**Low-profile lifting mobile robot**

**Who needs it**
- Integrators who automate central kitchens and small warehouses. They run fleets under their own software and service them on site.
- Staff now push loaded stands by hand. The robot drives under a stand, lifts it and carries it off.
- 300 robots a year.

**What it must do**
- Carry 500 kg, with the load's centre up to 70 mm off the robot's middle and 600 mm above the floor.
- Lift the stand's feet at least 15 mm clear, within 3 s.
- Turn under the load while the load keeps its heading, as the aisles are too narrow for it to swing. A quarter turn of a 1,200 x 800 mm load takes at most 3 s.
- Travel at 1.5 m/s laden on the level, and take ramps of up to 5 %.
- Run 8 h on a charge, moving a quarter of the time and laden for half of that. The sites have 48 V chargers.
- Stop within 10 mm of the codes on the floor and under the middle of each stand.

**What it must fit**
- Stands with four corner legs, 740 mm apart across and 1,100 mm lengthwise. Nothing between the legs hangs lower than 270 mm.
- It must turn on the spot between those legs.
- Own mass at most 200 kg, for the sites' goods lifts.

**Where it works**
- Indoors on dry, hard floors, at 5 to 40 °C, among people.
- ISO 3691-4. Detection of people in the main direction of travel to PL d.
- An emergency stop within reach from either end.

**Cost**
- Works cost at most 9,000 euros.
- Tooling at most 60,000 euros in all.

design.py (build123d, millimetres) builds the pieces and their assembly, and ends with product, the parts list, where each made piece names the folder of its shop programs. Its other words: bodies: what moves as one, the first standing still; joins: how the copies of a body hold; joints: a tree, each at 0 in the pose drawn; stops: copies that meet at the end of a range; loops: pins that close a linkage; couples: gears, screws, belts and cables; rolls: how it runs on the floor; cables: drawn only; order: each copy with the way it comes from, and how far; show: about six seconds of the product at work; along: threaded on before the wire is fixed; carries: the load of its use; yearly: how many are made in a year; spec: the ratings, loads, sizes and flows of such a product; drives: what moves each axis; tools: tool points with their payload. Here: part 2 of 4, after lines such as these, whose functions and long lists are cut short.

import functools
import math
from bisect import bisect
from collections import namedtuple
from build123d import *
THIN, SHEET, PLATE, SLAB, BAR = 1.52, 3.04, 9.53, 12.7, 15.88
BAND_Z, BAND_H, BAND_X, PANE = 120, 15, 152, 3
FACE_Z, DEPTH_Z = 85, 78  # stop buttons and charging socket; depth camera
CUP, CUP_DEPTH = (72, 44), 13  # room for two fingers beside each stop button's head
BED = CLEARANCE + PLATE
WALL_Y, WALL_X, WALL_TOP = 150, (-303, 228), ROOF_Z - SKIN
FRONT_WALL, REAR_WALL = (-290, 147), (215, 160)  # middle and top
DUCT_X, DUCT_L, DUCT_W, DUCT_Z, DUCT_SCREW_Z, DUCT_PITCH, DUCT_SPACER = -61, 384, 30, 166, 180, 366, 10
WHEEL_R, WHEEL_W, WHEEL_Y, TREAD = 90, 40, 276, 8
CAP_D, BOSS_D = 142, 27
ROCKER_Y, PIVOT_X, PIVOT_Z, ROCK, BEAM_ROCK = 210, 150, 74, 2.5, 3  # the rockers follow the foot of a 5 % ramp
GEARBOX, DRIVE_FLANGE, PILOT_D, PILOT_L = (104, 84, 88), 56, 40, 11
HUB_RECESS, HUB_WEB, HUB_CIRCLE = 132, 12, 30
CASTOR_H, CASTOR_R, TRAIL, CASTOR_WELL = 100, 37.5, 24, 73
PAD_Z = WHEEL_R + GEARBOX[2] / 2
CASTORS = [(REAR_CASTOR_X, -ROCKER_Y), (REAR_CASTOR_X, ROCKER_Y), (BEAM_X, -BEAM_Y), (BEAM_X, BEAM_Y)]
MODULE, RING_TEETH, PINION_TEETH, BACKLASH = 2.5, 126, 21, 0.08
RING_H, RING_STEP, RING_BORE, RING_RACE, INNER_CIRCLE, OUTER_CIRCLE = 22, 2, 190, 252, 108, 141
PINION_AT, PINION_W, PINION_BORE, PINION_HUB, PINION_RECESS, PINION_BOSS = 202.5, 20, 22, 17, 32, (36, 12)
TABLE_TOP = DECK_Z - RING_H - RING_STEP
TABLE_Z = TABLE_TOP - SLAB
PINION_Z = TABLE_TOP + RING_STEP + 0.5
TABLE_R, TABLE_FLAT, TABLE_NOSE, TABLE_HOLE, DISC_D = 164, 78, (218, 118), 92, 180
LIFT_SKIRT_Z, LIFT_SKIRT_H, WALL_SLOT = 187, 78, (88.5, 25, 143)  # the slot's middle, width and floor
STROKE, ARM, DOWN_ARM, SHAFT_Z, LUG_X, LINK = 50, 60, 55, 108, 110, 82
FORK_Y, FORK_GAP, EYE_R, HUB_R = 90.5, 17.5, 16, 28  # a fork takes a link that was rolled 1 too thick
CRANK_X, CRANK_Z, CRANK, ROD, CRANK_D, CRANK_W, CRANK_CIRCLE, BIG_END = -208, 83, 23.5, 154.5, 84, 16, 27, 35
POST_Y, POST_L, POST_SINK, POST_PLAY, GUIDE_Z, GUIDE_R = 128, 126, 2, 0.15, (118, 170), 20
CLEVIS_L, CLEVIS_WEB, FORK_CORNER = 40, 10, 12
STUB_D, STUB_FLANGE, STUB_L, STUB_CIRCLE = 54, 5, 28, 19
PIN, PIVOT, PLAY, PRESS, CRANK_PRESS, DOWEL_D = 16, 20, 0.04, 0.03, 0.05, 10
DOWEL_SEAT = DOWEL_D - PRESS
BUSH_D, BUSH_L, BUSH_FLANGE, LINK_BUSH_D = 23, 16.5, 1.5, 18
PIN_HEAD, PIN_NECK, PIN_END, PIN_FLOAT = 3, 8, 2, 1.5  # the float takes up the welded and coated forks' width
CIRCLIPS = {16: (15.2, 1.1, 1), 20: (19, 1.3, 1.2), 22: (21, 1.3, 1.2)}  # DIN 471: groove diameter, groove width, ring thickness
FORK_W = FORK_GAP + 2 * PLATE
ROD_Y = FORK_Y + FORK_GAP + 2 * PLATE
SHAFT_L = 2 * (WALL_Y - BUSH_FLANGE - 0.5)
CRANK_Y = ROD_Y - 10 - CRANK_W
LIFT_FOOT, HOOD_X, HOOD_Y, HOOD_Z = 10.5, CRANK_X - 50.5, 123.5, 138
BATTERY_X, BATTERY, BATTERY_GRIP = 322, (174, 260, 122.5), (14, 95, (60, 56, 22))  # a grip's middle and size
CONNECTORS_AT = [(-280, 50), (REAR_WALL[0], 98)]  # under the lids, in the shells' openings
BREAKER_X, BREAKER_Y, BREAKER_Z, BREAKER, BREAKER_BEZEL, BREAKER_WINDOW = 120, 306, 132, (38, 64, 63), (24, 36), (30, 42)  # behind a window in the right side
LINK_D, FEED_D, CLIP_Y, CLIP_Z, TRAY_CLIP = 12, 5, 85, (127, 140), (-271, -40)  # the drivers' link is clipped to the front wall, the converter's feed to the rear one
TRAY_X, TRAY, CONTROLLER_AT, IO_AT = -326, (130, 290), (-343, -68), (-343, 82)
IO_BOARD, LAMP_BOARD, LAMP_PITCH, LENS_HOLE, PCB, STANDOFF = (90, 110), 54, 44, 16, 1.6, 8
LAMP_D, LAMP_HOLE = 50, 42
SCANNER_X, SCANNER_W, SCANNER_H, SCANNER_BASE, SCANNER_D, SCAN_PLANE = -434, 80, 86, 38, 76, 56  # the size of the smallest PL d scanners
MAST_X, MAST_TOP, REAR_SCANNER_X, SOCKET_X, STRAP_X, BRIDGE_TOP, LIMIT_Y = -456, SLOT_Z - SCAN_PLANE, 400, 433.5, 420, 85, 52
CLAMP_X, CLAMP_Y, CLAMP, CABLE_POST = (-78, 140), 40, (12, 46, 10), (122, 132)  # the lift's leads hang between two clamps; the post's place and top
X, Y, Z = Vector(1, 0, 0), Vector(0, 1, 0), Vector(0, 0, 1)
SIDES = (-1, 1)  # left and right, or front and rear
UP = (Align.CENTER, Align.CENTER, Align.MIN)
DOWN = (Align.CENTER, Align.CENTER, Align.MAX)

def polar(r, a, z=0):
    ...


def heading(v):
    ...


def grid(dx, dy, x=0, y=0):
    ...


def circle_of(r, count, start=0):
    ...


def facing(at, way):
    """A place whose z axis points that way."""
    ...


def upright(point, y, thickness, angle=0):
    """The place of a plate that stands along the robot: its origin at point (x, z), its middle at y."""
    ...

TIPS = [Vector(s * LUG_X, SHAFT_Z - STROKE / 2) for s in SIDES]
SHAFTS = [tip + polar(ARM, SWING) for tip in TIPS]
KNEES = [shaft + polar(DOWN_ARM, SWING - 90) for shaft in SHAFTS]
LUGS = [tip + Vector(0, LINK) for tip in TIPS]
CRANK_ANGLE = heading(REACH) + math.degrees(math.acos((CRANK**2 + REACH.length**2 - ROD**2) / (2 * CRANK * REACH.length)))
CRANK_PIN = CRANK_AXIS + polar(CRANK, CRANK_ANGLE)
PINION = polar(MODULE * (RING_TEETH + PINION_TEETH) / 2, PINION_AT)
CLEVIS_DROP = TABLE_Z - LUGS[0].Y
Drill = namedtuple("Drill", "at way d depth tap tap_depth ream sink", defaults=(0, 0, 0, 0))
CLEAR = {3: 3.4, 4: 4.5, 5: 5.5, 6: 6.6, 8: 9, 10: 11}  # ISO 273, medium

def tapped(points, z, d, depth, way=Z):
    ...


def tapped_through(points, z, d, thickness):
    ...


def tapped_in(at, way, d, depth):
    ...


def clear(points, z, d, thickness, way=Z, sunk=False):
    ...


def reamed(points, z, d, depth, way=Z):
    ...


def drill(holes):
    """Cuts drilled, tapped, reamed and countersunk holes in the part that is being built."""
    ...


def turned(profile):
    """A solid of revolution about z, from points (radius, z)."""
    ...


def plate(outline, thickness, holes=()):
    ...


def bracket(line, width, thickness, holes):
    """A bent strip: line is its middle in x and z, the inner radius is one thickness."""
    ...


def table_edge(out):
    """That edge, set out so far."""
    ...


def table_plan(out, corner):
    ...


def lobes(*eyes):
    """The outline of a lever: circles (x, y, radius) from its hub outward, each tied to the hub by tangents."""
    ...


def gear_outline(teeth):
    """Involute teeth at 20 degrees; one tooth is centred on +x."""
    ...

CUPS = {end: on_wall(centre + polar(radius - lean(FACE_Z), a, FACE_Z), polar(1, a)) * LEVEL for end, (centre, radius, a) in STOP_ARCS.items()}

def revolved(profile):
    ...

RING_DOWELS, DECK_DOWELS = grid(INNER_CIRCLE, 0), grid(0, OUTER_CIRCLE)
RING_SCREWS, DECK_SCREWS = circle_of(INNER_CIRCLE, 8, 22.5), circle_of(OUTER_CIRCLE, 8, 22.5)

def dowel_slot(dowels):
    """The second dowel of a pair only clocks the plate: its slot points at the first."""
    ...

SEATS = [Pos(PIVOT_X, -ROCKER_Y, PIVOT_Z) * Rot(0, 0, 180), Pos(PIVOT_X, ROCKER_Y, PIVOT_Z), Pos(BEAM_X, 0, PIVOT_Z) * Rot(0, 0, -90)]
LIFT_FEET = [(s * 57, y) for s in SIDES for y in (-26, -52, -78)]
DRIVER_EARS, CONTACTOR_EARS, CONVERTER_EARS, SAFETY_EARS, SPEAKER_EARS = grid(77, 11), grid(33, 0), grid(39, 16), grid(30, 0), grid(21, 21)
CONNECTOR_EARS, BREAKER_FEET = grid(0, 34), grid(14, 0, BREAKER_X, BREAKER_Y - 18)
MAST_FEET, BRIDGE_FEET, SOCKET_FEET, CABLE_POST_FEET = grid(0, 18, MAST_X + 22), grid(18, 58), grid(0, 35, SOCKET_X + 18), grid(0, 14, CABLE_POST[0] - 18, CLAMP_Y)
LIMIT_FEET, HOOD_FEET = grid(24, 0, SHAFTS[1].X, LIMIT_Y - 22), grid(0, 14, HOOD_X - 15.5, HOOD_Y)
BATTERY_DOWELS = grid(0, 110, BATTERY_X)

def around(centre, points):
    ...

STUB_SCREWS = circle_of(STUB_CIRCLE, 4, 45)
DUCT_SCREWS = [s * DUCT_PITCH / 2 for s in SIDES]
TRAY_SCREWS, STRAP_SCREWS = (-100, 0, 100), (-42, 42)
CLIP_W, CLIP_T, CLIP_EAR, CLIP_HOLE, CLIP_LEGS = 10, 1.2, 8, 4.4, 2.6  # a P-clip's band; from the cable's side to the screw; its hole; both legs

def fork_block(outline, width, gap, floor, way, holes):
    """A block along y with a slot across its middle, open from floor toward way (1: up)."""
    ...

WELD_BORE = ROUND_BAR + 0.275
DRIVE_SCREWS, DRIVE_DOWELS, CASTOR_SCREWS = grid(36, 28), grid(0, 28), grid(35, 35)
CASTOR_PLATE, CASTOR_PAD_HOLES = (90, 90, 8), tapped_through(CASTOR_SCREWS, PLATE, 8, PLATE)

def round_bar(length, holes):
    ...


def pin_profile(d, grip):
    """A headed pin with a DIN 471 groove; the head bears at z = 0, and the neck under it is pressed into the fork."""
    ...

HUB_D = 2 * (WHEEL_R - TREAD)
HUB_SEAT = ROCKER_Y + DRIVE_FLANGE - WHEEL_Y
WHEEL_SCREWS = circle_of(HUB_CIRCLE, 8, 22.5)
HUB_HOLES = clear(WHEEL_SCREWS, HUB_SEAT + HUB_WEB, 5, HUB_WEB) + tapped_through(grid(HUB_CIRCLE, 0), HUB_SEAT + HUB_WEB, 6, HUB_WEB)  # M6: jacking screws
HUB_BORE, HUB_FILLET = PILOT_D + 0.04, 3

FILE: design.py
def make_wheel_hub():
    with BuildPart() as hub:
        Cylinder(HUB_D / 2, WHEEL_W)
        for z, align in ((HUB_SEAT, DOWN), (HUB_SEAT + HUB_WEB, UP)):
            with Locations((0, 0, z)):
                Cylinder(HUB_RECESS / 2, WHEEL_W, align=align, mode=Mode.SUBTRACT)
        Cylinder(HUB_BORE / 2, WHEEL_W, mode=Mode.SUBTRACT)
        rings = hub.edges().filter_by(GeomType.CIRCLE)
        chamfer([e for e in rings if abs(e.radius - HUB_BORE / 2) < 0.01 and abs(e.arc_center.Z - HUB_SEAT) < 0.01], 0.5)
        fillet([e for e in hub.edges().filter_by(GeomType.CIRCLE) if abs(e.radius - HUB_RECESS / 2) < 0.01 and abs(e.arc_center.Z) < WHEEL_W / 2 - 1], HUB_FILLET)
        drill(HUB_HOLES)
    return hub.part


def make_tyre():
    with BuildPart() as tyre:
        with BuildSketch(Plane.XZ) as section:  # crowned, which also gives the mould its draft
            Polygon((HUB_D / 2, -WHEEL_W / 2), (WHEEL_R - 0.4, -WHEEL_W / 2), (WHEEL_R, 0), (WHEEL_R - 0.4, WHEEL_W / 2), (HUB_D / 2, WHEEL_W / 2), align=None)
            fillet([v for v in section.vertices() if v.X > HUB_D / 2 + 1 and abs(v.Y) > 1], 3)
        revolve(axis=Axis.Z)
    return tyre.part


CAP_H, CAP_RIM, CAP_WALL, BOSS_H, BOSS_SHANK, BOSS_THREAD = 40, 20, 2.5, 4, 8, 13
CAP_Y = ROCKER_Y + DRIVE_FLANGE + PILOT_L


def make_hub_cap():
    """A dish with a raised rim and centre, on a stem that stands on the reducer's pilot."""
    r, dish = CAP_D / 2, CAP_H - 4
    outside = [(4.6, CAP_H, 0), (18, CAP_H, 8), (27, dish, 8), (r - 12, dish, 6), (r - 6, CAP_H, 4), (r - 0.5, CAP_H, 3.5), (r, CAP_RIM, 0)]
    inside = [(r - CAP_WALL, CAP_RIM, 0), (r - CAP_WALL - 0.5, CAP_H - CAP_WALL, 1), (r - 5.2, CAP_H - CAP_WALL, 1.5), (r - 11.2, dish - CAP_WALL, 8), (26.5, dish - CAP_WALL, 10),
              (17.5, CAP_H - CAP_WALL, 6), (7.4, CAP_H - CAP_WALL, 1), (6.9, 0, 0), (4.2, 0, 0)]
    with BuildPart() as cap:
        with BuildSketch(Plane.XZ) as section:
            Polygon(*[p[:2] for p in (outside + inside)[::-1]], align=None)
            for x, z, radius in outside + inside:
                if radius:
                    fillet(section.vertices().sort_by_distance((x, z, 0))[0], radius)
        revolve(axis=Axis.Z)
    return cap.part


BOSS_END = -CAP_H - BOSS_THREAD
BOSS_PROFILE = [(0, BOSS_END), (BOSS_SHANK / 2 - 0.8, BOSS_END), (BOSS_SHANK / 2, BOSS_END + 0.8), (BOSS_SHANK / 2, 0), (BOSS_D / 2, 0), (BOSS_D / 2, BOSS_H - 1), (BOSS_D / 2 - 1, BOSS_H), (0, BOSS_H)]

BOSS_HOLES = [Drill(Vector(*p, BOSS_H), Z, 2.5, 2.5) for p in grid(9, 0)]  # for a pin spanner


def make_cap_boss():
    """Its thread gets a nylon locking patch."""
    with BuildPart() as boss:
        add(turned(BOSS_PROFILE))
        drill(BOSS_HOLES)
    return boss.part


# ---------------------------------------------------------------- Lift
SHAFT_HOLES = [h for s in SIDES for h in reamed([(0, 0)], s * SHAFT_L / 2, BUSH_D, 21, Z * s)]


def make_torque_shaft():
    return round_bar(SHAFT_L, SHAFT_HOLES)


def eye_holes(points):
    """Reamed, with a lead-in on both faces."""
    return reamed(points, PLATE, PIN, PLATE + 3) + [Drill(Vector(*p), -Z, PIN - 0.5, 1, sink=PIN + 1) for p in points]


ARM_HOLES, LEVER_HOLES = eye_holes([(-ARM, 0), (0, -DOWN_ARM)]), eye_holes([(0, -DOWN_ARM)])


def arm(holes):
    with BuildSketch() as shape:
        add(lobes((0, 0, HUB_R), *((h.at.X, h.at.Y, EYE_R) for h in holes if h.ream)))
        Circle(WELD_BORE / 2, mode=Mode.SUBTRACT)
    return plate(shape.sketch, PLATE, holes)


def make_lower_arm():
    return arm(ARM_HOLES)


def make_rod_lever():
    return arm(LEVER_HOLES)


def link_holes(length):
    return reamed([(0, 0), (length, 0)], BAR, LINK_BUSH_D, BAR + 3)


def link_outline(length, waist, big=EYE_R):
    with BuildSketch() as shape:
        Circle(big)
        with Locations((length, 0)):
            Circle(EYE_R)
        with Locations((length / 2, 0)):
            Rectangle(length, waist)
        fillet([v for v in shape.vertices() if abs(abs(v.Y) - waist / 2) < 0.01], 20)
    return shape.sketch


UPPER_LINK_HOLES, SIDE_LINK_HOLES = link_holes(LINK), link_holes(2 * LUG_X)


def make_upper_link():
    return plate(link_outline(LINK, 22), BAR, UPPER_LINK_HOLES)


def make_side_link():
    return plate(link_outline(2 * LUG_X, 14), BAR, SIDE_LINK_HOLES)


ROD_HOLES = reamed([(0, 0)], BAR, BIG_END - PRESS, BAR + 3) + link_holes(ROD)[1:]


def make_connecting_rod():
    return plate(link_outline(ROD, 20, 24), BAR, ROD_HOLES)


ROD_PIN_GRIP = ROD_Y - FORK_Y + FORK_W


def make_link_pin():
    return revolved(pin_profile(PIN, FORK_W))


def make_rod_pin():
    return revolved(pin_profile(PIN, ROD_PIN_GRIP))


STUB_R = (PIVOT - PLAY) / 2
STUB_PROFILE = [(0, -STUB_L), (STUB_R - 1, -STUB_L), (STUB_R, 1 - STUB_L), (STUB_R, 0), (STUB_D / 2, 0), (STUB_D / 2, STUB_FLANGE - 0.5), (STUB_D / 2 - 0.5, STUB_FLANGE), (0, STUB_FLANGE)]
STUB_HOLES = clear(STUB_SCREWS, STUB_FLANGE, 5, STUB_FLANGE, sunk=True)


def make_short_shaft():
    with BuildPart() as shaft:
        add(turned(STUB_PROFILE))
        drill(STUB_HOLES)
    return shaft.part


CRANK_SCREWS, CRANK_PILOT = circle_of(CRANK_CIRCLE, 6)[1:], 16
CRANK_HOLES = reamed([(CRANK, 0)], CRANK_W, PIVOT, CRANK_W + 3) + reamed([(0, 0)], 0, CRANK_PILOT, CRANK_W + 3, -Z) + clear(CRANK_SCREWS, CRANK_W, 8, CRANK_W, sunk=True)


def make_crank():
    with BuildPart() as crank:
        Cylinder(CRANK_D / 2, CRANK_W, align=UP)
        chamfer(crank.edges().filter_by(GeomType.CIRCLE), 0.5)
        drill(CRANK_HOLES)
    return crank.part


CRANK_COLLAR, BIG_END_CLIP = (12, 2), 18.1


def crank_pin_profile():
    shank, journal, (groove, slot, _), clip, (collar, collar_h) = (PIVOT + CRANK_PRESS) / 2, PIVOT / 2, CIRCLIPS[PIVOT], BIG_END_CLIP, CRANK_COLLAR
    end = clip + slot + PIN_END
    return [(0, 1 - CRANK_W), (shank - 0.5, 1 - CRANK_W), (shank, 1.5 - CRANK_W), (shank, 0), (collar, 0), (collar, collar_h), (journal, collar_h), (journal, clip), (groove / 2, clip),
            (groove / 2, clip + slot), (journal, clip + slot), (journal, end - 0.5), (journal - 0.5, end), (0, end)]


def make_crank_pin():
    return revolved(crank_pin_profile())


CLEVIS_SCREWS = grid(12, 0)
CLEVIS_BORE = [Drill(Y * FORK_W / 2, Y, PIN - 0.5, FORK_W + 3, ream=PIN, sink=PIN + 1)]
CLEVIS_HOLES = [h._replace(depth=CLEVIS_WEB + 4, tap_depth=CLEVIS_WEB + 2) for h in tapped(CLEVIS_SCREWS, CLEVIS_DROP, 6, CLEVIS_WEB)]


def clevis_outline():
    with BuildSketch() as shape:
        with Locations((0, (CLEVIS_DROP - EYE_R) / 2)):
            Rectangle(CLEVIS_L, CLEVIS_DROP + EYE_R)
        fillet(shape.vertices().group_by(Axis.Y)[0], FORK_CORNER)
    return shape.sketch


def make_clevis():
    return fork_block(clevis_outline(), FORK_W, FORK_GAP, CLEVIS_DROP - CLEVIS_WEB, -1, CLEVIS_BORE + CLEVIS_HOLES)


GUIDE_HOLES = reamed([(0, 0)], BAR, BUSH_D, BAR + 3)


def make_guide_block():
    """Welded to a side wall; all four are then reamed in one jig, so the posts run free however the walls have pulled."""
    with BuildSketch() as shape:
        Circle(GUIDE_R)
        Rectangle(2 * GUIDE_R, WALL_Y - POST_Y, align=(Align.CENTER, Align.MIN))
    return plate(shape.sketch, BAR, GUIDE_HOLES)


# Pressed in from above, down to its countersunk head
POST_R, POST_NECK_R, POST_LEAD = (PIVOT - POST_PLAY) / 2, (PIVOT + PRESS) / 2, 1
POST_HEAD = [(POST_NECK_R, SLAB - POST_SINK), (POST_NECK_R + POST_SINK - 0.5, SLAB - 0.5), (POST_NECK_R + POST_SINK - 0.5, SLAB - 0.1)]
POST_PROFILE = [(0, -POST_L), (POST_R - POST_LEAD, -POST_L), (POST_R, POST_LEAD - POST_L), (POST_R, 0), (POST_NECK_R, 0), *POST_HEAD, (0, SLAB - 0.1)]


def make_guide_post():
    return revolved(POST_PROFILE)


CLEVISES, POSTS, DISC_SCREWS = grid(LUG_X, FORK_Y), grid(0, POST_Y), circle_of(78, 4, 45)
EYE_BOLTS = grid(58, 0)  # M10 threads for hoisting a dead robot, reached through the deck's opening
CLEVIS_POINTS = [p for c in CLEVISES for p in around(c, CLEVIS_SCREWS)]
TURN_SCREWS, TURN_PILOT, CLAMP_SCREWS = grid(26, 26), 40, grid(0, 18)
TURN_POINTS, ZERO_AT = around((PINION.X, PINION.Y), TURN_SCREWS), circle_of(OUTER_CIRCLE, 1, 120)[0]
# The screws of the right half of the skirt: place on the plate's edge, and way out
SKIRT_SCREWS = [(Vector(TABLE_R, 40), X), (Vector(45, TABLE_R), Y), (Vector(-45, TABLE_R), Y), (Vector(-TABLE_NOSE[0], 40), -X)]
TABLE_RIM = [(Vector(at.X, s * at.Y, SLAB / 2), Vector(out.X, s * out.Y)) for s in SIDES for at, out in SKIRT_SCREWS]
TURN_BORE = reamed([(PINION.X, PINION.Y)], 0, TURN_PILOT, SLAB + 1.5, -Z)
TABLE_HOLES = (tapped_through(RING_SCREWS, SLAB, 8, SLAB) + reamed(RING_DOWELS[:1], SLAB, DOWEL_D, SLAB + 3) + clear(CLEVIS_POINTS + TURN_POINTS, SLAB, 6, SLAB, sunk=True)
               + [h._replace(sink=PIVOT + 2 * POST_SINK) for h in reamed(POSTS, SLAB, PIVOT, SLAB + 3)]
               + tapped_through(DISC_SCREWS, SLAB, 5, SLAB) + tapped_through([ZERO_AT], SLAB, 12, SLAB) + tapped_through(EYE_BOLTS, SLAB, 10, SLAB)
               + tapped_through(around((CLAMP_X[0], CLAMP_Y), CLAMP_SCREWS), SLAB, 4, SLAB) + [h for at, out in TABLE_RIM for h in tapped_in(at, out, 4, 10)])


def table_outline():
    with BuildSketch() as shape:
        add(table_plan(0, 3))
        Circle(TABLE_HOLE / 2, mode=Mode.SUBTRACT)
        with Locations((PINION.X, 40)):
            RectangleRounded(56, 120, 16, mode=Mode.SUBTRACT)  # air for the deck's motor
    return shape.sketch


def make_lift_plate():
    return plate(table_outline() - dowel_slot(RING_DOWELS), SLAB, TABLE_HOLES + TURN_BORE)


def lift_skirt(s):
    """The half on side s of a wall round lift plate, ring gear and pinion, as a bent strip whose z is the robot's y.
    It ends 3 under the deck, and is still inside the lids when the lift is up."""
    line = [(p.X, max(p.Y, 0.25)) for p in table_edge(THIN / 2)]
    rise = s * (LIFT_SKIRT_Z - TABLE_Z - SLAB / 2)
    return line, LIFT_SKIRT_H, THIN, [Drill(Vector(at.X + out.X * THIN, rise, at.Y + out.Y * THIN), Vector(out.X, 0, out.Y), CLEAR[5], THIN + 1) for at, out in SKIRT_SCREWS]


def make_left_lift_skirt():
    return bracket(*lift_skirt(-1))


def make_right_lift_skirt():
    return bracket(*lift_skirt(1))


KEY, KEY_SINK, KEYWAY = (28, 6), 3.5, 13.8  # DIN 6885 A 6 x 6 x 28; its depth in the shaft, and the hub's keyway from the axis


def make_pinion():
    bore, (boss, boss_l) = PINION_BORE / 2, PINION_BOSS
    with BuildPart() as pinion:
        extrude(gear_outline(PINION_TEETH), PINION_W, dir=Z)
        Cylinder(boss / 2, boss_l, align=DOWN)
        with Locations((0, 0, PINION_HUB)):
            Cylinder(PINION_RECESS / 2, PINION_W, align=UP, mode=Mode.SUBTRACT)
        add(turned([(0, -boss_l), (bore + 0.5, -boss_l), (bore, 0.5 - boss_l), (bore, PINION_W), (0, PINION_W)]), mode=Mode.SUBTRACT)
        Box(KEYWAY, KEY[1], 2 * PINION_W, align=(Align.MIN, Align.CENTER, Align.CENTER), mode=Mode.SUBTRACT)
    return pinion.part


# ---------------------------------------------------------------- Brackets and boards
LAMP_SCREWS, IO_SCREWS = grid(LAMP_PITCH / 2, LAMP_PITCH / 2), grid(IO_BOARD[0] / 2 - 5, IO_BOARD[1] / 2 - 5)
CONTROLLER_EARS, SCANNER_EARS, DEPTH_SCREWS, REAR_SCANNER_EARS, SOCKET_EARS = grid(36, 71), grid(0, SCANNER_W / 2 + 8), grid(0, 25), grid(0, 26), grid(0, 47)
FOOT = BED + SHEET / 2
# The plugs of the input and output board (JST XH), along its right, rear and front edges
IO_PLUGS = {**{name: (13 * k, 46) for k, name in enumerate(("rear lamps", "deck zero", "lift down", "lift up"), -1)},
            "supply": (37, 30), "controller": (37, -21), "front lamps": (-37, 30)}
IO_PLUG_H, LAMP_PLUG = PCB + 7, (-LAMP_BOARD / 2 + 1, 0, PCB + 2.4)


def make_camera_disc():
    with BuildSketch() as shape:
        Circle(DISC_D / 2)
        Circle(LAMP_HOLE / 2, mode=Mode.SUBTRACT)
        for points, d in ((DISC_SCREWS, 5), (LAMP_SCREWS, 3), (EYE_BOLTS, 10)):
            with Locations(points):
                Circle(CLEAR[d] / 2, mode=Mode.SUBTRACT)
    return plate(shape.sketch, SHEET)


def make_lamp_diffuser():
    return plate(Circle(LAMP_D / 2) - Circle(LENS_HOLE / 2), PANE)


def board(length, width, screws, hole=0):
    with BuildSketch() as shape:
        RectangleRounded(length, width, 3)
        with Locations(screws):
            Circle(1.6, mode=Mode.SUBTRACT)
        if hole:
            Circle(hole / 2, mode=Mode.SUBTRACT)
    return plate(shape.sketch, PCB)


def make_lamp_board():
    return board(LAMP_BOARD, LAMP_BOARD, LAMP_SCREWS, LENS_HOLE)


def make_io_board():
    return board(*IO_BOARD, IO_SCREWS)


TRAY_HOLES = (tapped_through(around(CONTROLLER_AT, CONTROLLER_EARS) + around(IO_AT, IO_SCREWS), SHEET, 3, SHEET) + tapped_through(around(CONNECTORS_AT[0], CONNECTOR_EARS), SHEET, 5, SHEET)
              + tapped_through(around(TRAY_CLIP, [(-FEED_D / 2 - CLIP_EAR, 0)]), SHEET, 4, SHEET))


def make_control_tray():
    with BuildSketch() as shape:
        with Locations((TRAY_X, 0)):
            RectangleRounded(*TRAY, 6)
        with Locations([(FRONT_WALL[0], y) for y in TRAY_SCREWS]):
            Circle(CLEAR[5] / 2, mode=Mode.SUBTRACT)
        with Locations(CONTROLLER_AT, IO_AT):
            RectangleRounded(50, 70, 10, mode=Mode.SUBTRACT)
    return plate(shape.sketch, SHEET, TRAY_HOLES)


# Bent brackets: middle line, width, thickness, holes
MAST = ([(MAST_X + 34, FOOT), (MAST_X, FOOT), (MAST_X, MAST_TOP - SHEET / 2), (MAST_X + 34, MAST_TOP - SHEET / 2)], SCANNER_W + 32, SHEET,
        clear(MAST_FEET, BED + SHEET, 5, SHEET) + clear(MAST_FEET, MAST_TOP, 8, SHEET) + tapped_through(around((SCANNER_X, 0), SCANNER_EARS), MAST_TOP, 5, SHEET)
        + [Drill(Vector(MAST_X + SHEET / 2, y, DEPTH_Z), X, CLEAR[4], SHEET + 1) for _, y in DEPTH_SCREWS])
BRIDGE = ([(-66, FOOT), (-41, FOOT), (-41, BRIDGE_TOP - SHEET / 2), (41, BRIDGE_TOP - SHEET / 2), (41, FOOT), (66, FOOT)], 62, SHEET,
          clear([(y, x) for x, y in BRIDGE_FEET], BED + SHEET, 5, SHEET) + clear(LAMP_SCREWS, BRIDGE_TOP, 3, SHEET) + [Drill(Z * BRIDGE_TOP, Z, LAMP_HOLE, SHEET + 1)])
SOCKET_TOP = REAR_WALL[1] - SHEET / 2
SOCKET_BRACKET = ([(STRAP_X - 9, SOCKET_TOP), (SOCKET_X, SOCKET_TOP), (SOCKET_X, FOOT), (SOCKET_X + 28, FOOT)], 110, SHEET,
                  tapped_through([(STRAP_X, y) for y in STRAP_SCREWS], REAR_WALL[1], 5, SHEET) + clear(SOCKET_FEET, BED + SHEET, 5, SHEET)
                  + [h for _, y in SOCKET_EARS for h in tapped_in((SOCKET_X + SHEET / 2, y, FACE_Z), X, 3, SHEET + 2)])
POST_TOP = CABLE_POST[1] - SHEET / 2
CABLE_BRACKET = ([(CABLE_POST[0] - 28, FOOT), (CABLE_POST[0], FOOT), (CABLE_POST[0], POST_TOP), (SHAFTS[1].X + 12, POST_TOP)], CLAMP[1] + 4, SHEET,
                 clear([(x, y - CLAMP_Y) for x, y in CABLE_POST_FEET], BED + SHEET, 5, SHEET) + tapped_through(around((CLAMP_X[1], 0), CLAMP_SCREWS), CABLE_POST[1], 4, SHEET))
LIMIT_SPAN, LIMIT_Z = KNEES[1].X - SHAFTS[1].X, KNEES[1].Y
LIMIT = ([(LIMIT_Y - 32, FOOT), (LIMIT_Y, FOOT), (LIMIT_Y, LIMIT_Z + 18)], 76, SHEET,
         clear([(y, x - SHAFTS[1].X) for x, y in LIMIT_FEET], BED + SHEET, 5, SHEET)
         + [h for s in SIDES for h in tapped_in((LIMIT_Y + SHEET / 2, s * LIMIT_SPAN, LIMIT_Z), X, 12, SHEET + 3)])
HOOD = ([(HOOD_X - 23.5, FOOT), (HOOD_X, FOOT), (HOOD_X, HOOD_Z), (CRANK_X + 48, HOOD_Z)], 49, SHEET, clear([(x, y - HOOD_Y) for x, y in HOOD_FEET], BED + SHEET, 5, SHEET))
BREAKER_SCREWS, BREAKER_CUTOUT, BREAKER_CORNER = grid(9.5, 26), [v + 0.4 for v in BREAKER_BEZEL], 1.5
BREAKER_BRACKET = ([(BREAKER_Y - 28, FOOT), (BREAKER_Y, FOOT), (BREAKER_Y, BREAKER_Z + BREAKER[1] / 2 + 2)], BREAKER[0] + 10, SHEET,
                   clear([(y, x - BREAKER_X) for x, y in BREAKER_FEET], BED + SHEET, 5, SHEET)
                   + [Drill(Vector(BREAKER_Y + SHEET / 2, y, BREAKER_Z + z), X, CLEAR[3], SHEET + 1) for y, z in BREAKER_SCREWS])
DUCT_H, TIES = DUCT_SCREW_Z + 6 - DUCT_Z, grid(0, 160)
DUCT = ([(THIN / 2, DUCT_Z + DUCT_H), (THIN / 2, DUCT_Z + THIN / 2), (DUCT_W, DUCT_Z + THIN / 2)], DUCT_L, THIN,
        [Drill(Vector(THIN, y, DUCT_SCREW_Z), X, CLEAR[5], THIN + 1) for y in DUCT_SCREWS])
STRAP_POINTS = [(x, y) for x in (REAR_WALL[0], STRAP_X) for y in STRAP_SCREWS]
STRAP_HOLES = tapped_through(around((REAR_SCANNER_X, 0), REAR_SCANNER_EARS), SHEET, 3, SHEET)


def make_scanner_bracket():
    return bracket(*MAST)


def make_camera_bridge():
    return bracket(*BRIDGE)


def make_battery_strap():
    """Its four screws lie inside the rear shell's opening."""
    with BuildSketch() as shape:
        with Locations(((REAR_WALL[0] + STRAP_X) / 2, 0)):
            RectangleRounded(STRAP_X - REAR_WALL[0] + 18, SOCKET_BRACKET[1], 5)
        with Locations(STRAP_POINTS):
            Circle(CLEAR[5] / 2, mode=Mode.SUBTRACT)
    return plate(shape.sketch, SHEET, STRAP_HOLES)


def make_socket_bracket():
    return bracket(*SOCKET_BRACKET)


def make_cable_post():
    return bracket(*CABLE_BRACKET)


def make_limit_bracket():
    return bracket(*LIMIT)


def make_crank_guard():
    return bracket(*HOOD)


def make_breaker_bracket():
    """Stands close behind the shell's window, and shuts it to a finger."""
    with BuildPart() as part:
        add(bracket(*BREAKER_BRACKET))
        with BuildSketch(Plane.YZ.offset(BREAKER_Y)):
            with Locations((0, BREAKER_Z)):
                RectangleRounded(*BREAKER_CUTOUT, BREAKER_CORNER)
        extrude(amount=SHEET, both=True, mode=Mode.SUBTRACT)
    return part.part


def make_cable_tray():
    return bracket(*DUCT)


def make_battery_pad():
    return plate(RectangleRounded(110, 90, 5), 4)


# ---------------------------------------------------------------- Bought units
SOCKET_L, EAR = 6, 5


def add_sockets(sockets):
    """Keyed sockets on the unit that is being built: place, way and diameter."""
    for at, way, diameter in sockets:
        with Locations(facing(at, way)):
            Cylinder(diameter / 2, SOCKET_L, align=UP)


def servo_motor(start, size, lengths):
    """A servo motor along -z of the plane start: flange, ribbed stator, brake and encoder."""
    with BuildPart(mode=Mode.PRIVATE) as motor:
        for k, length in enumerate(lengths):
            across = size - (0, 2, 0, 6)[k]
            with BuildSketch(start.offset(-sum(lengths[:k]))) as section:
                Rectangle(across, across)
                chamfer(section.vertices(), size * (0.08, 0.18, 0.08, 0.22)[k])
                if k == 1:
                    with PolarLocations(across / 2, 4):
                        with GridLocations(1, size / 8, 1, 4):
                            Rectangle(4, size / 20, mode=Mode.SUBTRACT)
            extrude(amount=-length)
    return motor.part


DRIVE_HOLES = [h for s in SIDES for h in tapped(DRIVE_SCREWS, s * GEARBOX[2] / 2, 10, 18, Z * s) + reamed(DRIVE_DOWELS, s * GEARBOX[2] / 2, DOWEL_D, 13, Z * s)]
DRIVE_SOCKETS = [((-262, 0, s * 18), -X, 18) for s in SIDES]


def make_wheel_drive():
    """Turned over, the same unit serves the other side."""
    with BuildPart() as case:
        Box(*GEARBOX)
        fillet(case.edges().filter_by(Axis.Y), 7)
        with Locations(facing(X * -GEARBOX[0] / 2, -X)):
            Cylinder(34, 28, align=UP)
        add(servo_motor(Plane.YZ.offset(-80), 80, (22, 96, 36, 28)))
        add_sockets(DRIVE_SOCKETS)
        with Locations(facing(Y * GEARBOX[1] / 2, Y)):
            Cylinder(25.02, 22, align=DOWN, mode=Mode.SUBTRACT)
        drill(DRIVE_HOLES)
    return case.part


WHEEL_OUTPUT_HOLES = tapped(WHEEL_SCREWS, DRIVE_FLANGE, 5, 10) + tapped([(0, 0)], DRIVE_FLANGE + PILOT_L, 8, 18)


def make_wheel_output():
    face, end = GEARBOX[1] / 2 + 0.3, DRIVE_FLANGE + PILOT_L
    with BuildPart() as output:
        add(turned([(0, face - 22), (25, face - 22), (25, face), (39, face), (39, DRIVE_FLANGE), (PILOT_D / 2, DRIVE_FLANGE), (PILOT_D / 2, end - 1), (PILOT_D / 2 - 1, end), (0, end)]))
        drill(WHEEL_OUTPUT_HOLES)
    return output.part


LIFT_SOCKETS = [((x, -232, 37), Z, 16) for x in (-11, 11)]


def make_lift_drive():
    with BuildPart() as case:
        with Locations(facing(Y * -14, -Y)):
            Cylinder(47, 76, align=UP)
        with Locations((0, -52, BED - CRANK_Z)):
            Box(136, 76, LIFT_FOOT, align=UP)
            Box(70, 76, 30, align=UP)
        add(servo_motor(Plane((0, -90, 0), X, Y), 80, (20, 80, 30, 25)))
        add_sockets(LIFT_SOCKETS)
        with Locations(facing(Y * -14, Y)):
            Cylinder(30.02, 20, align=DOWN, mode=Mode.SUBTRACT)
        drill(clear(LIFT_FEET, BED - CRANK_Z + LIFT_FOOT, 10, LIFT_FOOT))
    return case.part


LIFT_OUTPUT_HOLES = tapped(CRANK_SCREWS, 0, 8, 11)


def make_lift_output():
    pilot = CRANK_PILOT / 2 - 0.02
    with BuildPart() as output:
        add(turned([(0, -33.8), (30, -33.8), (30, -13.7), (37, -13.7), (37, 0), (pilot, 0), (pilot, 7.5), (pilot - 0.5, 8), (0, 8)]))
        drill(LIFT_OUTPUT_HOLES)
    return output.part


TURN_HOLES, TURN_SOCKETS = tapped(TURN_SCREWS, 0, 6, 12), [((28, y, -31), X, 14) for y in (108, 126)]
TURN_SHOULDER = PINION_BORE / 2 + 2


def make_deck_drive():
    with BuildPart() as case:
        Box(70, 70, 64, align=DOWN)
        fillet(case.edges().filter_by(Axis.Z), 5)
        Cylinder(TURN_PILOT / 2 - 0.02, 2.5, align=UP)
        add(servo_motor(Plane((0, 35, -31), X, -Y), 60, (15, 68, 27, 22)))
        add_sockets(TURN_SOCKETS)
        with Locations((0, 0, 6)):
            Cylinder(TURN_SHOULDER + 0.02, 40, align=DOWN, mode=Mode.SUBTRACT)
        drill(TURN_HOLES)
    return case.part


KEY_AT = Pos(PINION_BORE / 2 - KEY_SINK, 0, (PINION_HUB - PINION_BOSS[1]) / 2) * Rot(0, 90, 0)


def make_deck_output():
    r, (groove, slot, _), clip, seat = PINION_BORE / 2 - 0.005, CIRCLIPS[PINION_BORE], PINION_HUB + 0.1, -PINION_BOSS[1]
    foot, end = TABLE_Z - PINION_Z - 33.8, clip + slot + 1.5
    with BuildPart() as output:
        add(turned([(0, foot), (TURN_SHOULDER, foot), (TURN_SHOULDER, seat), (r, seat), (r, clip), (groove / 2, clip), (groove / 2, clip + slot), (r, clip + slot),
                    (r, end - 0.4), (r - 0.4, end), (0, end)]))
        add(KEY_AT * make_key(), mode=Mode.SUBTRACT)
    return output.part


def make_key():
    with BuildPart(mode=Mode.PRIVATE) as key:
        with BuildSketch():
            SlotOverall(*KEY)
        extrude(amount=KEY[1])
    return key.part


def make_ring_inner():
    with BuildPart() as ring:
        Cylinder(RING_RACE / 2 - 0.03, RING_H, align=UP)
        Cylinder(RING_BORE / 2, RING_H, align=UP, mode=Mode.SUBTRACT)
        with Locations([(*p, RING_H) for p in RING_SCREWS]):
            CounterBoreHole(CLEAR[8] / 2, 7.5, 8.5)
        drill(reamed(RING_DOWELS, 0, DOWEL_SEAT, 13, -Z))
    return ring.part


RING_OUTER_HOLES = tapped(DECK_SCREWS, RING_H, 8, 15) + reamed(DECK_DOWELS, RING_H, DOWEL_SEAT, 11) + [Drill(Vector(*ZERO_AT), -Z, 14, 8)]  # the last marks zero


def make_ring_outer():
    return plate(Rot(0, 0, PINION_AT + 180 / RING_TEETH) * gear_outline(RING_TEETH) - Circle(RING_RACE / 2), RING_H, RING_OUTER_HOLES)


def make_castor_plate():
    with BuildPart() as top:
        with Locations((0, 0, CASTOR_H)):
            Box(*CASTOR_PLATE, align=DOWN)
            fillet(top.edges().filter_by(Axis.Z), 8)
        drill(clear(CASTOR_SCREWS, CASTOR_H, 8, CASTOR_PLATE[2]))
        with Locations((0, 0, CASTOR_H - CASTOR_PLATE[2])):
            Cylinder(24, 10, align=DOWN)
    return top.part


def make_castor_fork():
    top = CASTOR_H - 8.5
    with BuildPart() as fork:
        add(turned([(0, top - 14), (31, top - 14), (31, top), (24.02, top), (24.02, top - 9.52), (0, top - 9.52)]))
        with BuildSketch(Plane.XZ):
            Polygon((TRAIL - 12, CASTOR_R - 6), (TRAIL + 13, CASTOR_R), (26, top - 13), (-26, top - 13), align=None)
            with Locations((TRAIL, CASTOR_R)):
                Circle(14)
                Circle(6.02, mode=Mode.SUBTRACT)
        extrude(amount=5.7, both=True)
    return fork.part


def make_castor_wheels():
    with BuildPart() as wheels:
        with Locations((0, 0, -17), (0, 0, 17)):
            Cylinder(CASTOR_R, 22)
        fillet(wheels.edges().filter_by(GeomType.CIRCLE), 4)
        Cylinder(6, 60)
    return wheels.part


def unit(size, ears, d, sockets):
    """A case that stands on z = 0, with a fixing flange out to its screws."""
    with BuildPart(mode=Mode.PRIVATE) as case:
        Box(*size, align=UP)
        fillet(case.edges().filter_by(Axis.Z), 3)
        reach = [max(size[k] / 2, *(abs(p[k]) + max(d, 4) + 1 for p in ears)) for k in (0, 1)]
        with BuildSketch():
            RectangleRounded(2 * reach[0], 2 * reach[1], 3)
        extrude(amount=EAR)
        add_sockets(sockets)
        drill(clear(ears, EAR, d, EAR))
    return case.part


DRIVER = (140, 36, 96)
DRIVER_SOCKETS = [((20 * k, 0, DRIVER[2]), Z, 14) for k in range(-3, 4)] + [((-DRIVER[0] / 2, 0, 30), -X, 10)]
CONTROLLER_SOCKETS = [((13 * k, -63, z), -Y, 10) for k, z in ((-2, 27), (-1, 27), (0, 27), (1, 27), (2, 27), (0, 13), (1, 13))] + [((47, y, 24), X, 10) for y in (-15, 10, 35)]
SAFETY_SOCKETS = [((x, 16 * k, 76), Z, 11) for x in (-11, 11) for k in range(-2, 3)]
CONVERTER_SOCKETS = [((x, 8, 30), Z, 12) for x in (-20, 0, 20)]
CONTACTOR_SOCKETS = [((x, y, 60), Z, 13) for x, y in ((14, 9), (-14, 9), (0, -10))]
BREAKER_SOCKETS = [((-BREAKER[0] / 2, y, 9 - BREAKER[2]), -X, d) for y, d in ((0, 15), (21, 15), (-21, 9))]  # line, 50 A, 5 A
CONNECTOR_SOCKETS = [((11, 10 * k, 12), X, 8) for k in range(-2, 3)]
BATTERY_SOCKETS = [((BATTERY_GRIP[0] + end * BATTERY_GRIP[2][0] / 2, s * BATTERY_GRIP[1] + y, BATTERY[2] + 11), X * end, d)
                   for end, s, y, d in ((-1, 1, -10, 18), (1, -1, -10, 16), (-1, 1, 16, 10), (-1, -1, 12, 10))]  # out, charge, on and off, CAN
SPEAKER_SOCKETS, CHARGE_SOCKETS = [((0, 0, 30), Z, 8)], [((-16, -20, 20), -X, 16)]
SCANNER_SOCKETS, DEPTH_SOCKETS = [((x, -SCANNER_W / 2, 26), -Y, 10) for x in (-22, -9)], [((0, -45, 8), -Y, 8)]
REAR_SOCKETS = [((-19, y, 10), -X, 10) for y in (-8, 8)]
CAMERA_SOCKETS = [((s * LAMP_BOARD / 2, 0, -17), X * s, 10) for s in SIDES]


def make_servo_driver():
    with BuildPart() as driver:
        add(unit(DRIVER, DRIVER_EARS, 5, DRIVER_SOCKETS))
        with Locations([(k * 12, s * DRIVER[1] / 2, 14) for k in range(-5, 6) for s in SIDES]):
            Box(6, 6, 72, align=UP, mode=Mode.SUBTRACT)  # cooling ribs
    return driver.part


def make_controller():
    return unit((94, 126, 36), CONTROLLER_EARS, 3, CONTROLLER_SOCKETS)


def make_converter():
    return unit((64, 48, 30), CONVERTER_EARS, 5, CONVERTER_SOCKETS)


def make_contactor():
    return unit((50, 42, 60), CONTACTOR_EARS, 5, CONTACTOR_SOCKETS)


BREAKER_HOLES, ROCKER, ROCKER_THROW = tapped(BREAKER_SCREWS, 0, 3, 6), (19, 29, 7), 12


def make_breaker_body():
    """Its terminals lie under a cover at the back."""
    with BuildPart() as body:
        Box(*BREAKER, align=DOWN)
        with BuildSketch():
            RectangleRounded(*BREAKER_BEZEL, BREAKER_CORNER)
        extrude(amount=SHEET)
        with Locations((0, 0, SHEET)):
            Box(ROCKER[0] + 0.1, ROCKER[1] + 2, ROCKER[2] + 4, align=DOWN, mode=Mode.SUBTRACT)
        Cylinder(1.53, ROCKER[0] + 3, rotation=(0, 90, 0), mode=Mode.SUBTRACT)
        add_sockets(BREAKER_SOCKETS)
        drill(BREAKER_HOLES)
    return body.part


def make_breaker_rocker():
    """Flush when it is on."""
    with BuildPart() as rocker:
        Box(*ROCKER)
        fillet(rocker.edges().filter_by(Axis.X), 1.5)
        Cylinder(1.5, ROCKER[0] + 2.8, rotation=(0, 90, 0))
    return rocker.part


def make_safety_controller():
    return unit((45, 84, 76), SAFETY_EARS, 5, SAFETY_SOCKETS)


def make_shell_connector():
    return unit((22, 54, 20), CONNECTOR_EARS, 5, CONNECTOR_SOCKETS)


LOOP_LEADS = [(-9.5, 5), (-2.5, 7), (4.5, 5), (10, 4)]  # place across the clamp, and diameter: deck camera, deck motor, its encoder, zero switch


def make_cable_clamp():
    with BuildPart() as clamp:
        Box(*CLAMP, align=UP)
        fillet(clamp.edges().filter_by(Axis.Z), 3)
        with BuildSketch(Plane.YZ):
            for y, d in LOOP_LEADS:
                with Locations((y, 0)):
                    SlotOverall(2 * d + 0.2, d + 0.1, rotation=90)
        extrude(amount=CLAMP[0], both=True, mode=Mode.SUBTRACT)
        drill(clear(CLAMP_SCREWS, CLAMP[2], 4, CLAMP[2]))
    return clamp.part


def p_clip(d):
    """The cable runs along y, and the screw stands on +x."""
    loop, bend, upper, screw = (d + CLIP_T) / 2, 1 + CLIP_T / 2, CLIP_LEGS - CLIP_T / 2, d / 2 + CLIP_EAR
    axis, end = loop + CLIP_T / 2, screw + CLIP_W / 2
    fall = math.degrees(math.asin((axis - upper - bend) / (loop + bend)))
    knee = polar(loop + bend, fall).X
    with BuildPart() as clip:
        with BuildLine(Plane.XZ) as path:
            Line((end, CLIP_T / 2), (0, CLIP_T / 2))
            CenterArc((0, axis), loop, -90, -270 - fall)
            CenterArc((knee, upper + bend), bend, 180 - fall, 90 + fall)
            Line((knee, upper), (end, upper))
        with BuildSketch(Plane((end, 0, CLIP_T / 2), Y, -X)):
            Rectangle(CLIP_W, CLIP_T)
        sweep(path=path.line)
        with Locations((screw, 0)):
            Cylinder(CLIP_HOLE / 2, 10, mode=Mode.SUBTRACT)
        fillet(clip.edges().filter_by(Axis.Z).group_by(Axis.X)[-1], 4)
    return clip.part


def make_speaker():
    with BuildPart() as speaker:
        with BuildSketch():
            RectangleRounded(52, 52, 4)
        extrude(amount=2)
        add(turned([(0, 0), (24, 0), (24, 4), (17, 16), (20, 16), (20, 30), (0, 30)]))
        add(turned([(0, 0), (22, 0), (8, 11), (0, 8)]), mode=Mode.SUBTRACT)
        add_sockets(SPEAKER_SOCKETS)
        drill(clear(SPEAKER_EARS, 2, 4, 2))
    return speaker.part


def make_battery():
    with BuildPart() as battery:
        Box(*BATTERY, align=UP)
        fillet(battery.edges().filter_by(Axis.Z), 8)
        x, y, size = BATTERY_GRIP
        with Locations([(x, s * y, BATTERY[2]) for s in SIDES]):
            Box(*size, align=UP)
            Box(size[0] - 20, size[1], size[2] - 8, align=UP, mode=Mode.SUBTRACT)
        add_sockets(BATTERY_SOCKETS)
        with Locations([(x - BATTERY_X, y, 0) for x, y in BATTERY_DOWELS]):
            Cylinder(DOWEL_D / 2 + 0.2, 13, align=UP, mode=Mode.SUBTRACT)
    return battery.part


def make_charging_socket():
    with BuildPart() as socket:
        add(unit((32, 78, 44), SOCKET_EARS, 3, CHARGE_SOCKETS))
        with Locations((0, 0, 44)):
            Box(22, 62, 14, align=DOWN, mode=Mode.SUBTRACT)
            with Locations(grid(0, 14)):
                Cylinder(6, 14, align=DOWN)
    return socket.part


def make_laser_scanner():
    with BuildPart() as scanner:
        r, low, high = SCANNER_D / 2, SCAN_PLANE - 9, SCAN_PLANE + 9
        add(unit((SCANNER_W, SCANNER_W, SCANNER_BASE), SCANNER_EARS, 5, SCANNER_SOCKETS))
        add(turned([(0, SCANNER_BASE), (r, SCANNER_BASE), (r, low), (r - 1, low), (r - 4, high), (r, high), (r, SCANNER_H - 3), (r - 3, SCANNER_H), (0, SCANNER_H)]))
    return scanner.part


def make_rear_scanner():
    with BuildPart() as scanner:
        add(unit((38, 38, 16), REAR_SCANNER_EARS, 3, REAR_SOCKETS))
        add(turned([(0, 16), (18, 16), (18, 31), (17, 31), (17, 38), (18, 38), (18, 39), (0, 39)]))  # its window lies above the lid, and more than 25 under the lowered deck
    return scanner.part


DEPTH_HOLES = tapped(DEPTH_SCREWS, 0, 4, 8, -Z)

def make_depth_camera():
    with BuildPart() as camera:
        with BuildSketch():
            RectangleRounded(25, 90, 8)
        extrude(amount=20)
        with Locations([(0, y, 20) for y in (-28, 0, 28)]):
            Cylinder(5, 1, align=DOWN, mode=Mode.SUBTRACT)
        add_sockets(DEPTH_SOCKETS)
        drill(DEPTH_HOLES)
    return camera.part


CAMERA_HOLES = tapped(LAMP_SCREWS, 0, 3, 7)
CAMERA_H = 28


def make_code_camera():
    with BuildPart() as camera:
        Box(LAMP_BOARD, LAMP_BOARD, CAMERA_H, align=DOWN)
        fillet(camera.edges().filter_by(Axis.Z), 3)
        Cylinder(7, PCB + STANDOFF + SHEET + PANE, align=UP)  # lens
        add_sockets(CAMERA_SOCKETS)
        drill(CAMERA_HOLES)
    return camera.part


def make_proximity_switch():
    return revolved([(0, 0), (6, 0), (6, -34), (4, -34), (4, -38), (0, -38)])


STOP_D, STOP_COLLAR, STOP_HEAD, STOP_RISE, STOP_DEEP, STOP_TRAVEL, STOP_STEM, STOP_THREAD, STOP_NUT_H = 16, (20, 4), (30, 12), 20.5, 19.5, 4, 13, 9.5, 4


def make_stop_body():
    """A short body, with its contacts inside: it leaves the castor behind it room to swivel."""
    r, (collar, collar_h), well, back = STOP_D / 2, STOP_COLLAR, STOP_STEM / 2 + 0.03, 3 - STOP_DEEP
    with BuildPart() as body:
        add(turned([(0, back), (r - 0.5, back), (r - 0.5, -STOP_THREAD), (r, -STOP_THREAD), (r, 0), (collar / 2, 0), (collar / 2, collar_h - 1), (collar / 2 - 1, collar_h),
                    (well, collar_h), (well, collar_h - 1 - STOP_TRAVEL), (0, collar_h - 1 - STOP_TRAVEL)]))
        with Locations([(*p, back) for p in grid(3, 3)]):
            Box(2.8, 0.5, 3, align=DOWN)
    return body.part


def make_stop_head():
    with BuildPart() as head:
        with Locations((0, 0, STOP_RISE)):
            Cylinder(STOP_HEAD[0] / 2, STOP_HEAD[1], align=DOWN)
            fillet(head.edges().group_by(Axis.Z)[-1], 6)
            Cylinder(STOP_STEM / 2, STOP_RISE - STOP_COLLAR[1] + 1, align=DOWN)
    return head.part


def make_stop_nut():
    return ring(STOP_D, STOP_COLLAR[0], STOP_NUT_H)


BARREL, BARREL_L, BUTTON_D, BUTTON_DEPTH, BUTTON_TRAVEL, TAB_L, NUT_SEAT = 19, 16, 14.5, 30, 2.5, 7, 2


def make_button_body():
    r, well = BARREL / 2, BUTTON_D / 2 + 0.1
    with BuildPart() as body:
        add(turned([(0, -BUTTON_DEPTH), (r - 1, -BUTTON_DEPTH), (r - 1, -BARREL_L), (r, -BARREL_L), (r, 0), (11, 0), (11, 1.2), (10.2, 2), (well, 2), (well, -3.1), (0, -3.1)]))
        with Locations([(4.75 * k, 0, -BUTTON_DEPTH) for k in (-1, 0, 1)]):
            Box(0.5, 2.8, TAB_L, align=DOWN)
        with Locations(Pos(0, 0, 2 - BUTTON_DEPTH - TAB_L) * Rot(0, 90, 0)):
            Cylinder(0.6, BARREL, mode=Mode.SUBTRACT)
    return body.part


def make_button_cap():
    with BuildPart() as cap:
        with Locations((0, 0, -0.5)):
            Cylinder(BUTTON_D / 2, 2.8, align=UP)
        fillet(cap.edges().sort_by(Axis.Z)[-1], 0.25)
    return cap.part


def make_button_nut():
    with BuildPart() as nut:
        with BuildSketch(Plane.XY.offset(-NUT_SEAT)):
            RegularPolygon(11, 6, major_radius=False)
            Circle(BARREL / 2 + 0.04, mode=Mode.SUBTRACT)
        extrude(amount=-3)
    return nut.part


def make_service_socket():
    return revolved([(0, -26), (BARREL / 2, -26), (BARREL / 2, 0), (12, 0), (12, 2), (7, 2), (7, -8), (0, -8)])


def thin_nut(d, flats, height):
    r, corner = d / 2, 0.58 * flats
    with BuildPart() as nut:
        add(turned([(r + 0.2, 0), (corner, 0), (corner, height - 0.052 * flats), (0.49 * flats, height), (r + 0.2, height), (r, height - 0.2), (r, 0.2)]))
        with BuildSketch():
            RegularPolygon(flats / 2, 6, major_radius=False)
        extrude(amount=height, mode=Mode.INTERSECT)
    return nut.part


def make_panel_nut():
    return thin_nut(BARREL, 22, 3)


def make_switch_nut():
    return thin_nut(12, 17, 4)


def make_standoff():
    with BuildPart() as standoff:
        with BuildSketch():
            RegularPolygon(2.75, 6, major_radius=False, rotation=30)
        extrude(amount=STANDOFF)
        add(turned([(0, -6), (1.2, -6), (1.5, -5.7), (1.5, -0.75), (1.175, -0.75), (1.175, 0), (0, 0)]))  # the stud, with its undercut
        with Locations((0, 0, STANDOFF)):
            Cylinder(1.5, 6, align=DOWN, mode=Mode.SUBTRACT)
    return standoff.part


def ring(bore, outside, height):
    return revolved([(bore / 2, 0), (outside / 2, 0), (outside / 2, height), (bore / 2, height)])


def make_flanged_bush():
    end = BUSH_FLANGE - BUSH_L
    return revolved([(PIVOT / 2, end), (BUSH_D / 2 - 0.2, end), (BUSH_D / 2, end + 0.6), (BUSH_D / 2, 0), (15, 0), (15, BUSH_FLANGE), (PIVOT / 2 + 0.6, BUSH_FLANGE), (PIVOT / 2, 0.9)])


def make_link_bush():
    bore, r = PIN / 2, LINK_BUSH_D / 2
    return revolved([(bore + 0.3, 0), (r - 0.2, 0), (r, 0.6), (r, 14.4), (r - 0.2, 15), (bore + 0.3, 15), (bore, 14.7), (bore, 0.3)])


def make_rod_bearing_inner():
    with BuildPart() as inner:
        Sphere(14.5)
        Cylinder(14.5, 16, mode=Mode.INTERSECT)
        Cylinder(PIVOT / 2, 16, mode=Mode.SUBTRACT)
    return inner.part


def make_rod_bearing_outer():
    with BuildPart() as outer:
        Cylinder(BIG_END / 2, 12)
        Sphere(14.53, mode=Mode.SUBTRACT)
    return outer.part


def make_circlip(d):
    groove, _, thickness = CIRCLIPS[d]
    with BuildSketch() as shape:
        with Locations((0, 0.5)):
            Circle(groove / 2 + 1.9)
        with Locations(grid(3.5, 0, 0, -groove / 2 - 0.9)):
            Circle(2.1)
            Circle(0.85, mode=Mode.SUBTRACT)
        Circle(groove / 2, mode=Mode.SUBTRACT)
        Rectangle(3.3, d, align=(Align.CENTER, Align.MAX), mode=Mode.SUBTRACT)
    return plate(shape.sketch, thickness)


def cable_tie(width, height):
    """Round a section of that size, with its corner at the origin."""
    with BuildPart() as tie:
        with BuildSketch(Plane.XZ):
            with Locations((width / 2, height / 2)):
                RectangleRounded(width + 2, height + 2, 1.3)
                Rectangle(width, height, mode=Mode.SUBTRACT)
        extrude(amount=1.25, both=True)
        with Locations((width - 6, 0, height)):
            Box(5, 4.7, 3.6, align=UP)
    return tie.part


def edge_trim(length, height, corner):
    """A channel of rubber over the cut edge of a window in a side wall."""
    with BuildPart() as trim:
        with BuildSketch():
            RectangleRounded(length + 6, height + 6, corner + 3)
            RectangleRounded(length - 3, height - 3, corner - 1.5, mode=Mode.SUBTRACT)
        extrude(amount=PLATE / 2 + 1.2, both=True)
        with BuildSketch():
            Rectangle(2 * length, 2 * height)
            RectangleRounded(length, height, corner, mode=Mode.SUBTRACT)
        extrude(amount=PLATE / 2, both=True, mode=Mode.SUBTRACT)
    return trim.part


def make_dowel():
    r = DOWEL_D / 2
    return revolved([(0, 0), (r - 1, 0), (r, 1), (r, 19), (r - 1, 20), (0, 20)])


@functools.cache
def make_screw(kind, d, length):
    r, tip = d / 2, 0.1 * d
    if kind == "ISO4762":
        head, top = {3: 5.5, 4: 7, 5: 8.5, 6: 10, 8: 13, 10: 16}[d] / 2, d
        outline = [(r, 0), (head, 0), (head, 0.9 * d), (head - tip, d)]
    elif kind == "ISO7380":
        head, top = 0.95 * d, 0.55 * d
        outline = [(r, 0), (head, 0), (head, 0.08 * d), (0.75 * d, 0.36 * d), (0.42 * d, top)]
    else:
        top, outline = 0, [(r, -0.62 * d), (1.12 * d, 0)]
    with BuildPart() as screw:
        add(turned([(0, -length), (r - tip, -length), (r, tip - length), *outline, (0, top)]))
        with BuildSketch(Plane.XY.offset(top)):
            RegularPolygon((0.4 if kind == "ISO4762" else 0.31) * d, 6, major_radius=False)
        extrude(amount=-0.4 * d, mode=Mode.SUBTRACT)
    return screw.part


# ---------------------------------------------------------------- Places
def standing(points, z, way=Z):
    return [facing((*p, z), way) for p in points]


def on(places, points, z):
    """Places at points of each of these pieces."""
    return [place * Pos(*p, z) for place in places for p in points]


def across(point, y, s):
    """On the axis through point (x, z), at y on side s, facing outward."""
    return facing((point.X, s * y, point.Y), Y * s)


OVER, HALF_TURN = Rot(180, 0, 0), Rot(0, 0, 180)
ENDS = [HALF_TURN, Location()]
AXLE = Vector(0, WHEEL_R)
AXLES = [across(AXLE, ROCKER_Y, s) for s in SIDES]
WHEELS = [axle * Pos(0, 0, WHEEL_Y - ROCKER_Y) for axle in AXLES]
CAPS = [axle * Pos(0, 0, CAP_Y - ROCKER_Y) for axle in AXLES]
DRIVE_PADS = [Pos(0, s * ROCKER_Y, PAD_Z) for s in SIDES]
CASTOR_FEET = [Pos(*p) for p in CASTORS]
PIVOTS = [seat * Rot(-90, 0, 0) for seat in SEATS]
STUBS = [across(shaft, WALL_Y + PLATE, s) for shaft in SHAFTS for s in SIDES]
GUIDES = [Pos(0, s * POST_Y, z) * turn for s, turn in zip(SIDES, ENDS) for z in GUIDE_Z]
LINK_PINS = [across(p, FORK_Y - FORK_W / 2, s) * OVER for p in (*LUGS, *TIPS, *KNEES) for s in SIDES if (p, s) != (KNEES[0], 1)]
ROD_PIN = across(KNEES[0], ROD_Y + FORK_W / 2, 1)
UPPER_LINKS = [upright(tip, s * FORK_Y, BAR, 90) for tip in TIPS for s in SIDES]
SIDE_LINKS = [upright(KNEES[0], s * FORK_Y, BAR) for s in SIDES]
ROD_AT = upright(CRANK_PIN, ROD_Y, BAR, heading(KNEES[0] - CRANK_PIN))
CRANK_AT = Pos(CRANK_X, CRANK_Y, CRANK_Z) * Rot(-90, 0, 0) * Rot(0, 0, -CRANK_ANGLE)
CRANK_PIN_AT = CRANK_AT * Pos(CRANK, 0, CRANK_W)
PINION_PLACE = Pos(PINION.X, PINION.Y, PINION_Z) * Rot(0, 0, PINION_AT + 180)
LAMP_PANELS = [Pos(0, 0, TABLE_TOP) * HALF_TURN, Pos(0, 0, BRIDGE_TOP) * OVER * Rot(0, 0, 90)]  # the deck's and the floor's camera, looking along z
CAMERAS = [panel * Pos(0, 0, -STANDOFF - PCB) for panel in LAMP_PANELS]
STOPS = [CUPS[end] * Pos(0, 0, -CUP_DEPTH) for end in SIDES]
SOCKET_PLACE = Pos(SOCKET_X + SHEET / 2, 0, FACE_Z) * Rot(0, 90, 0)
DEPTH_PLACE = Pos(MAST_X - SHEET / 2, 0, DEPTH_Z) * Rot(0, -90, 0)
DUCTS = [Pos(DUCT_X, s * (WALL_Y + PLATE + DUCT_SPACER)) * Rot(0, 0, s * 90) for s in SIDES]
LIMIT_FACE = FORK_Y - FORK_W / 2 - PIN_HEAD - 2
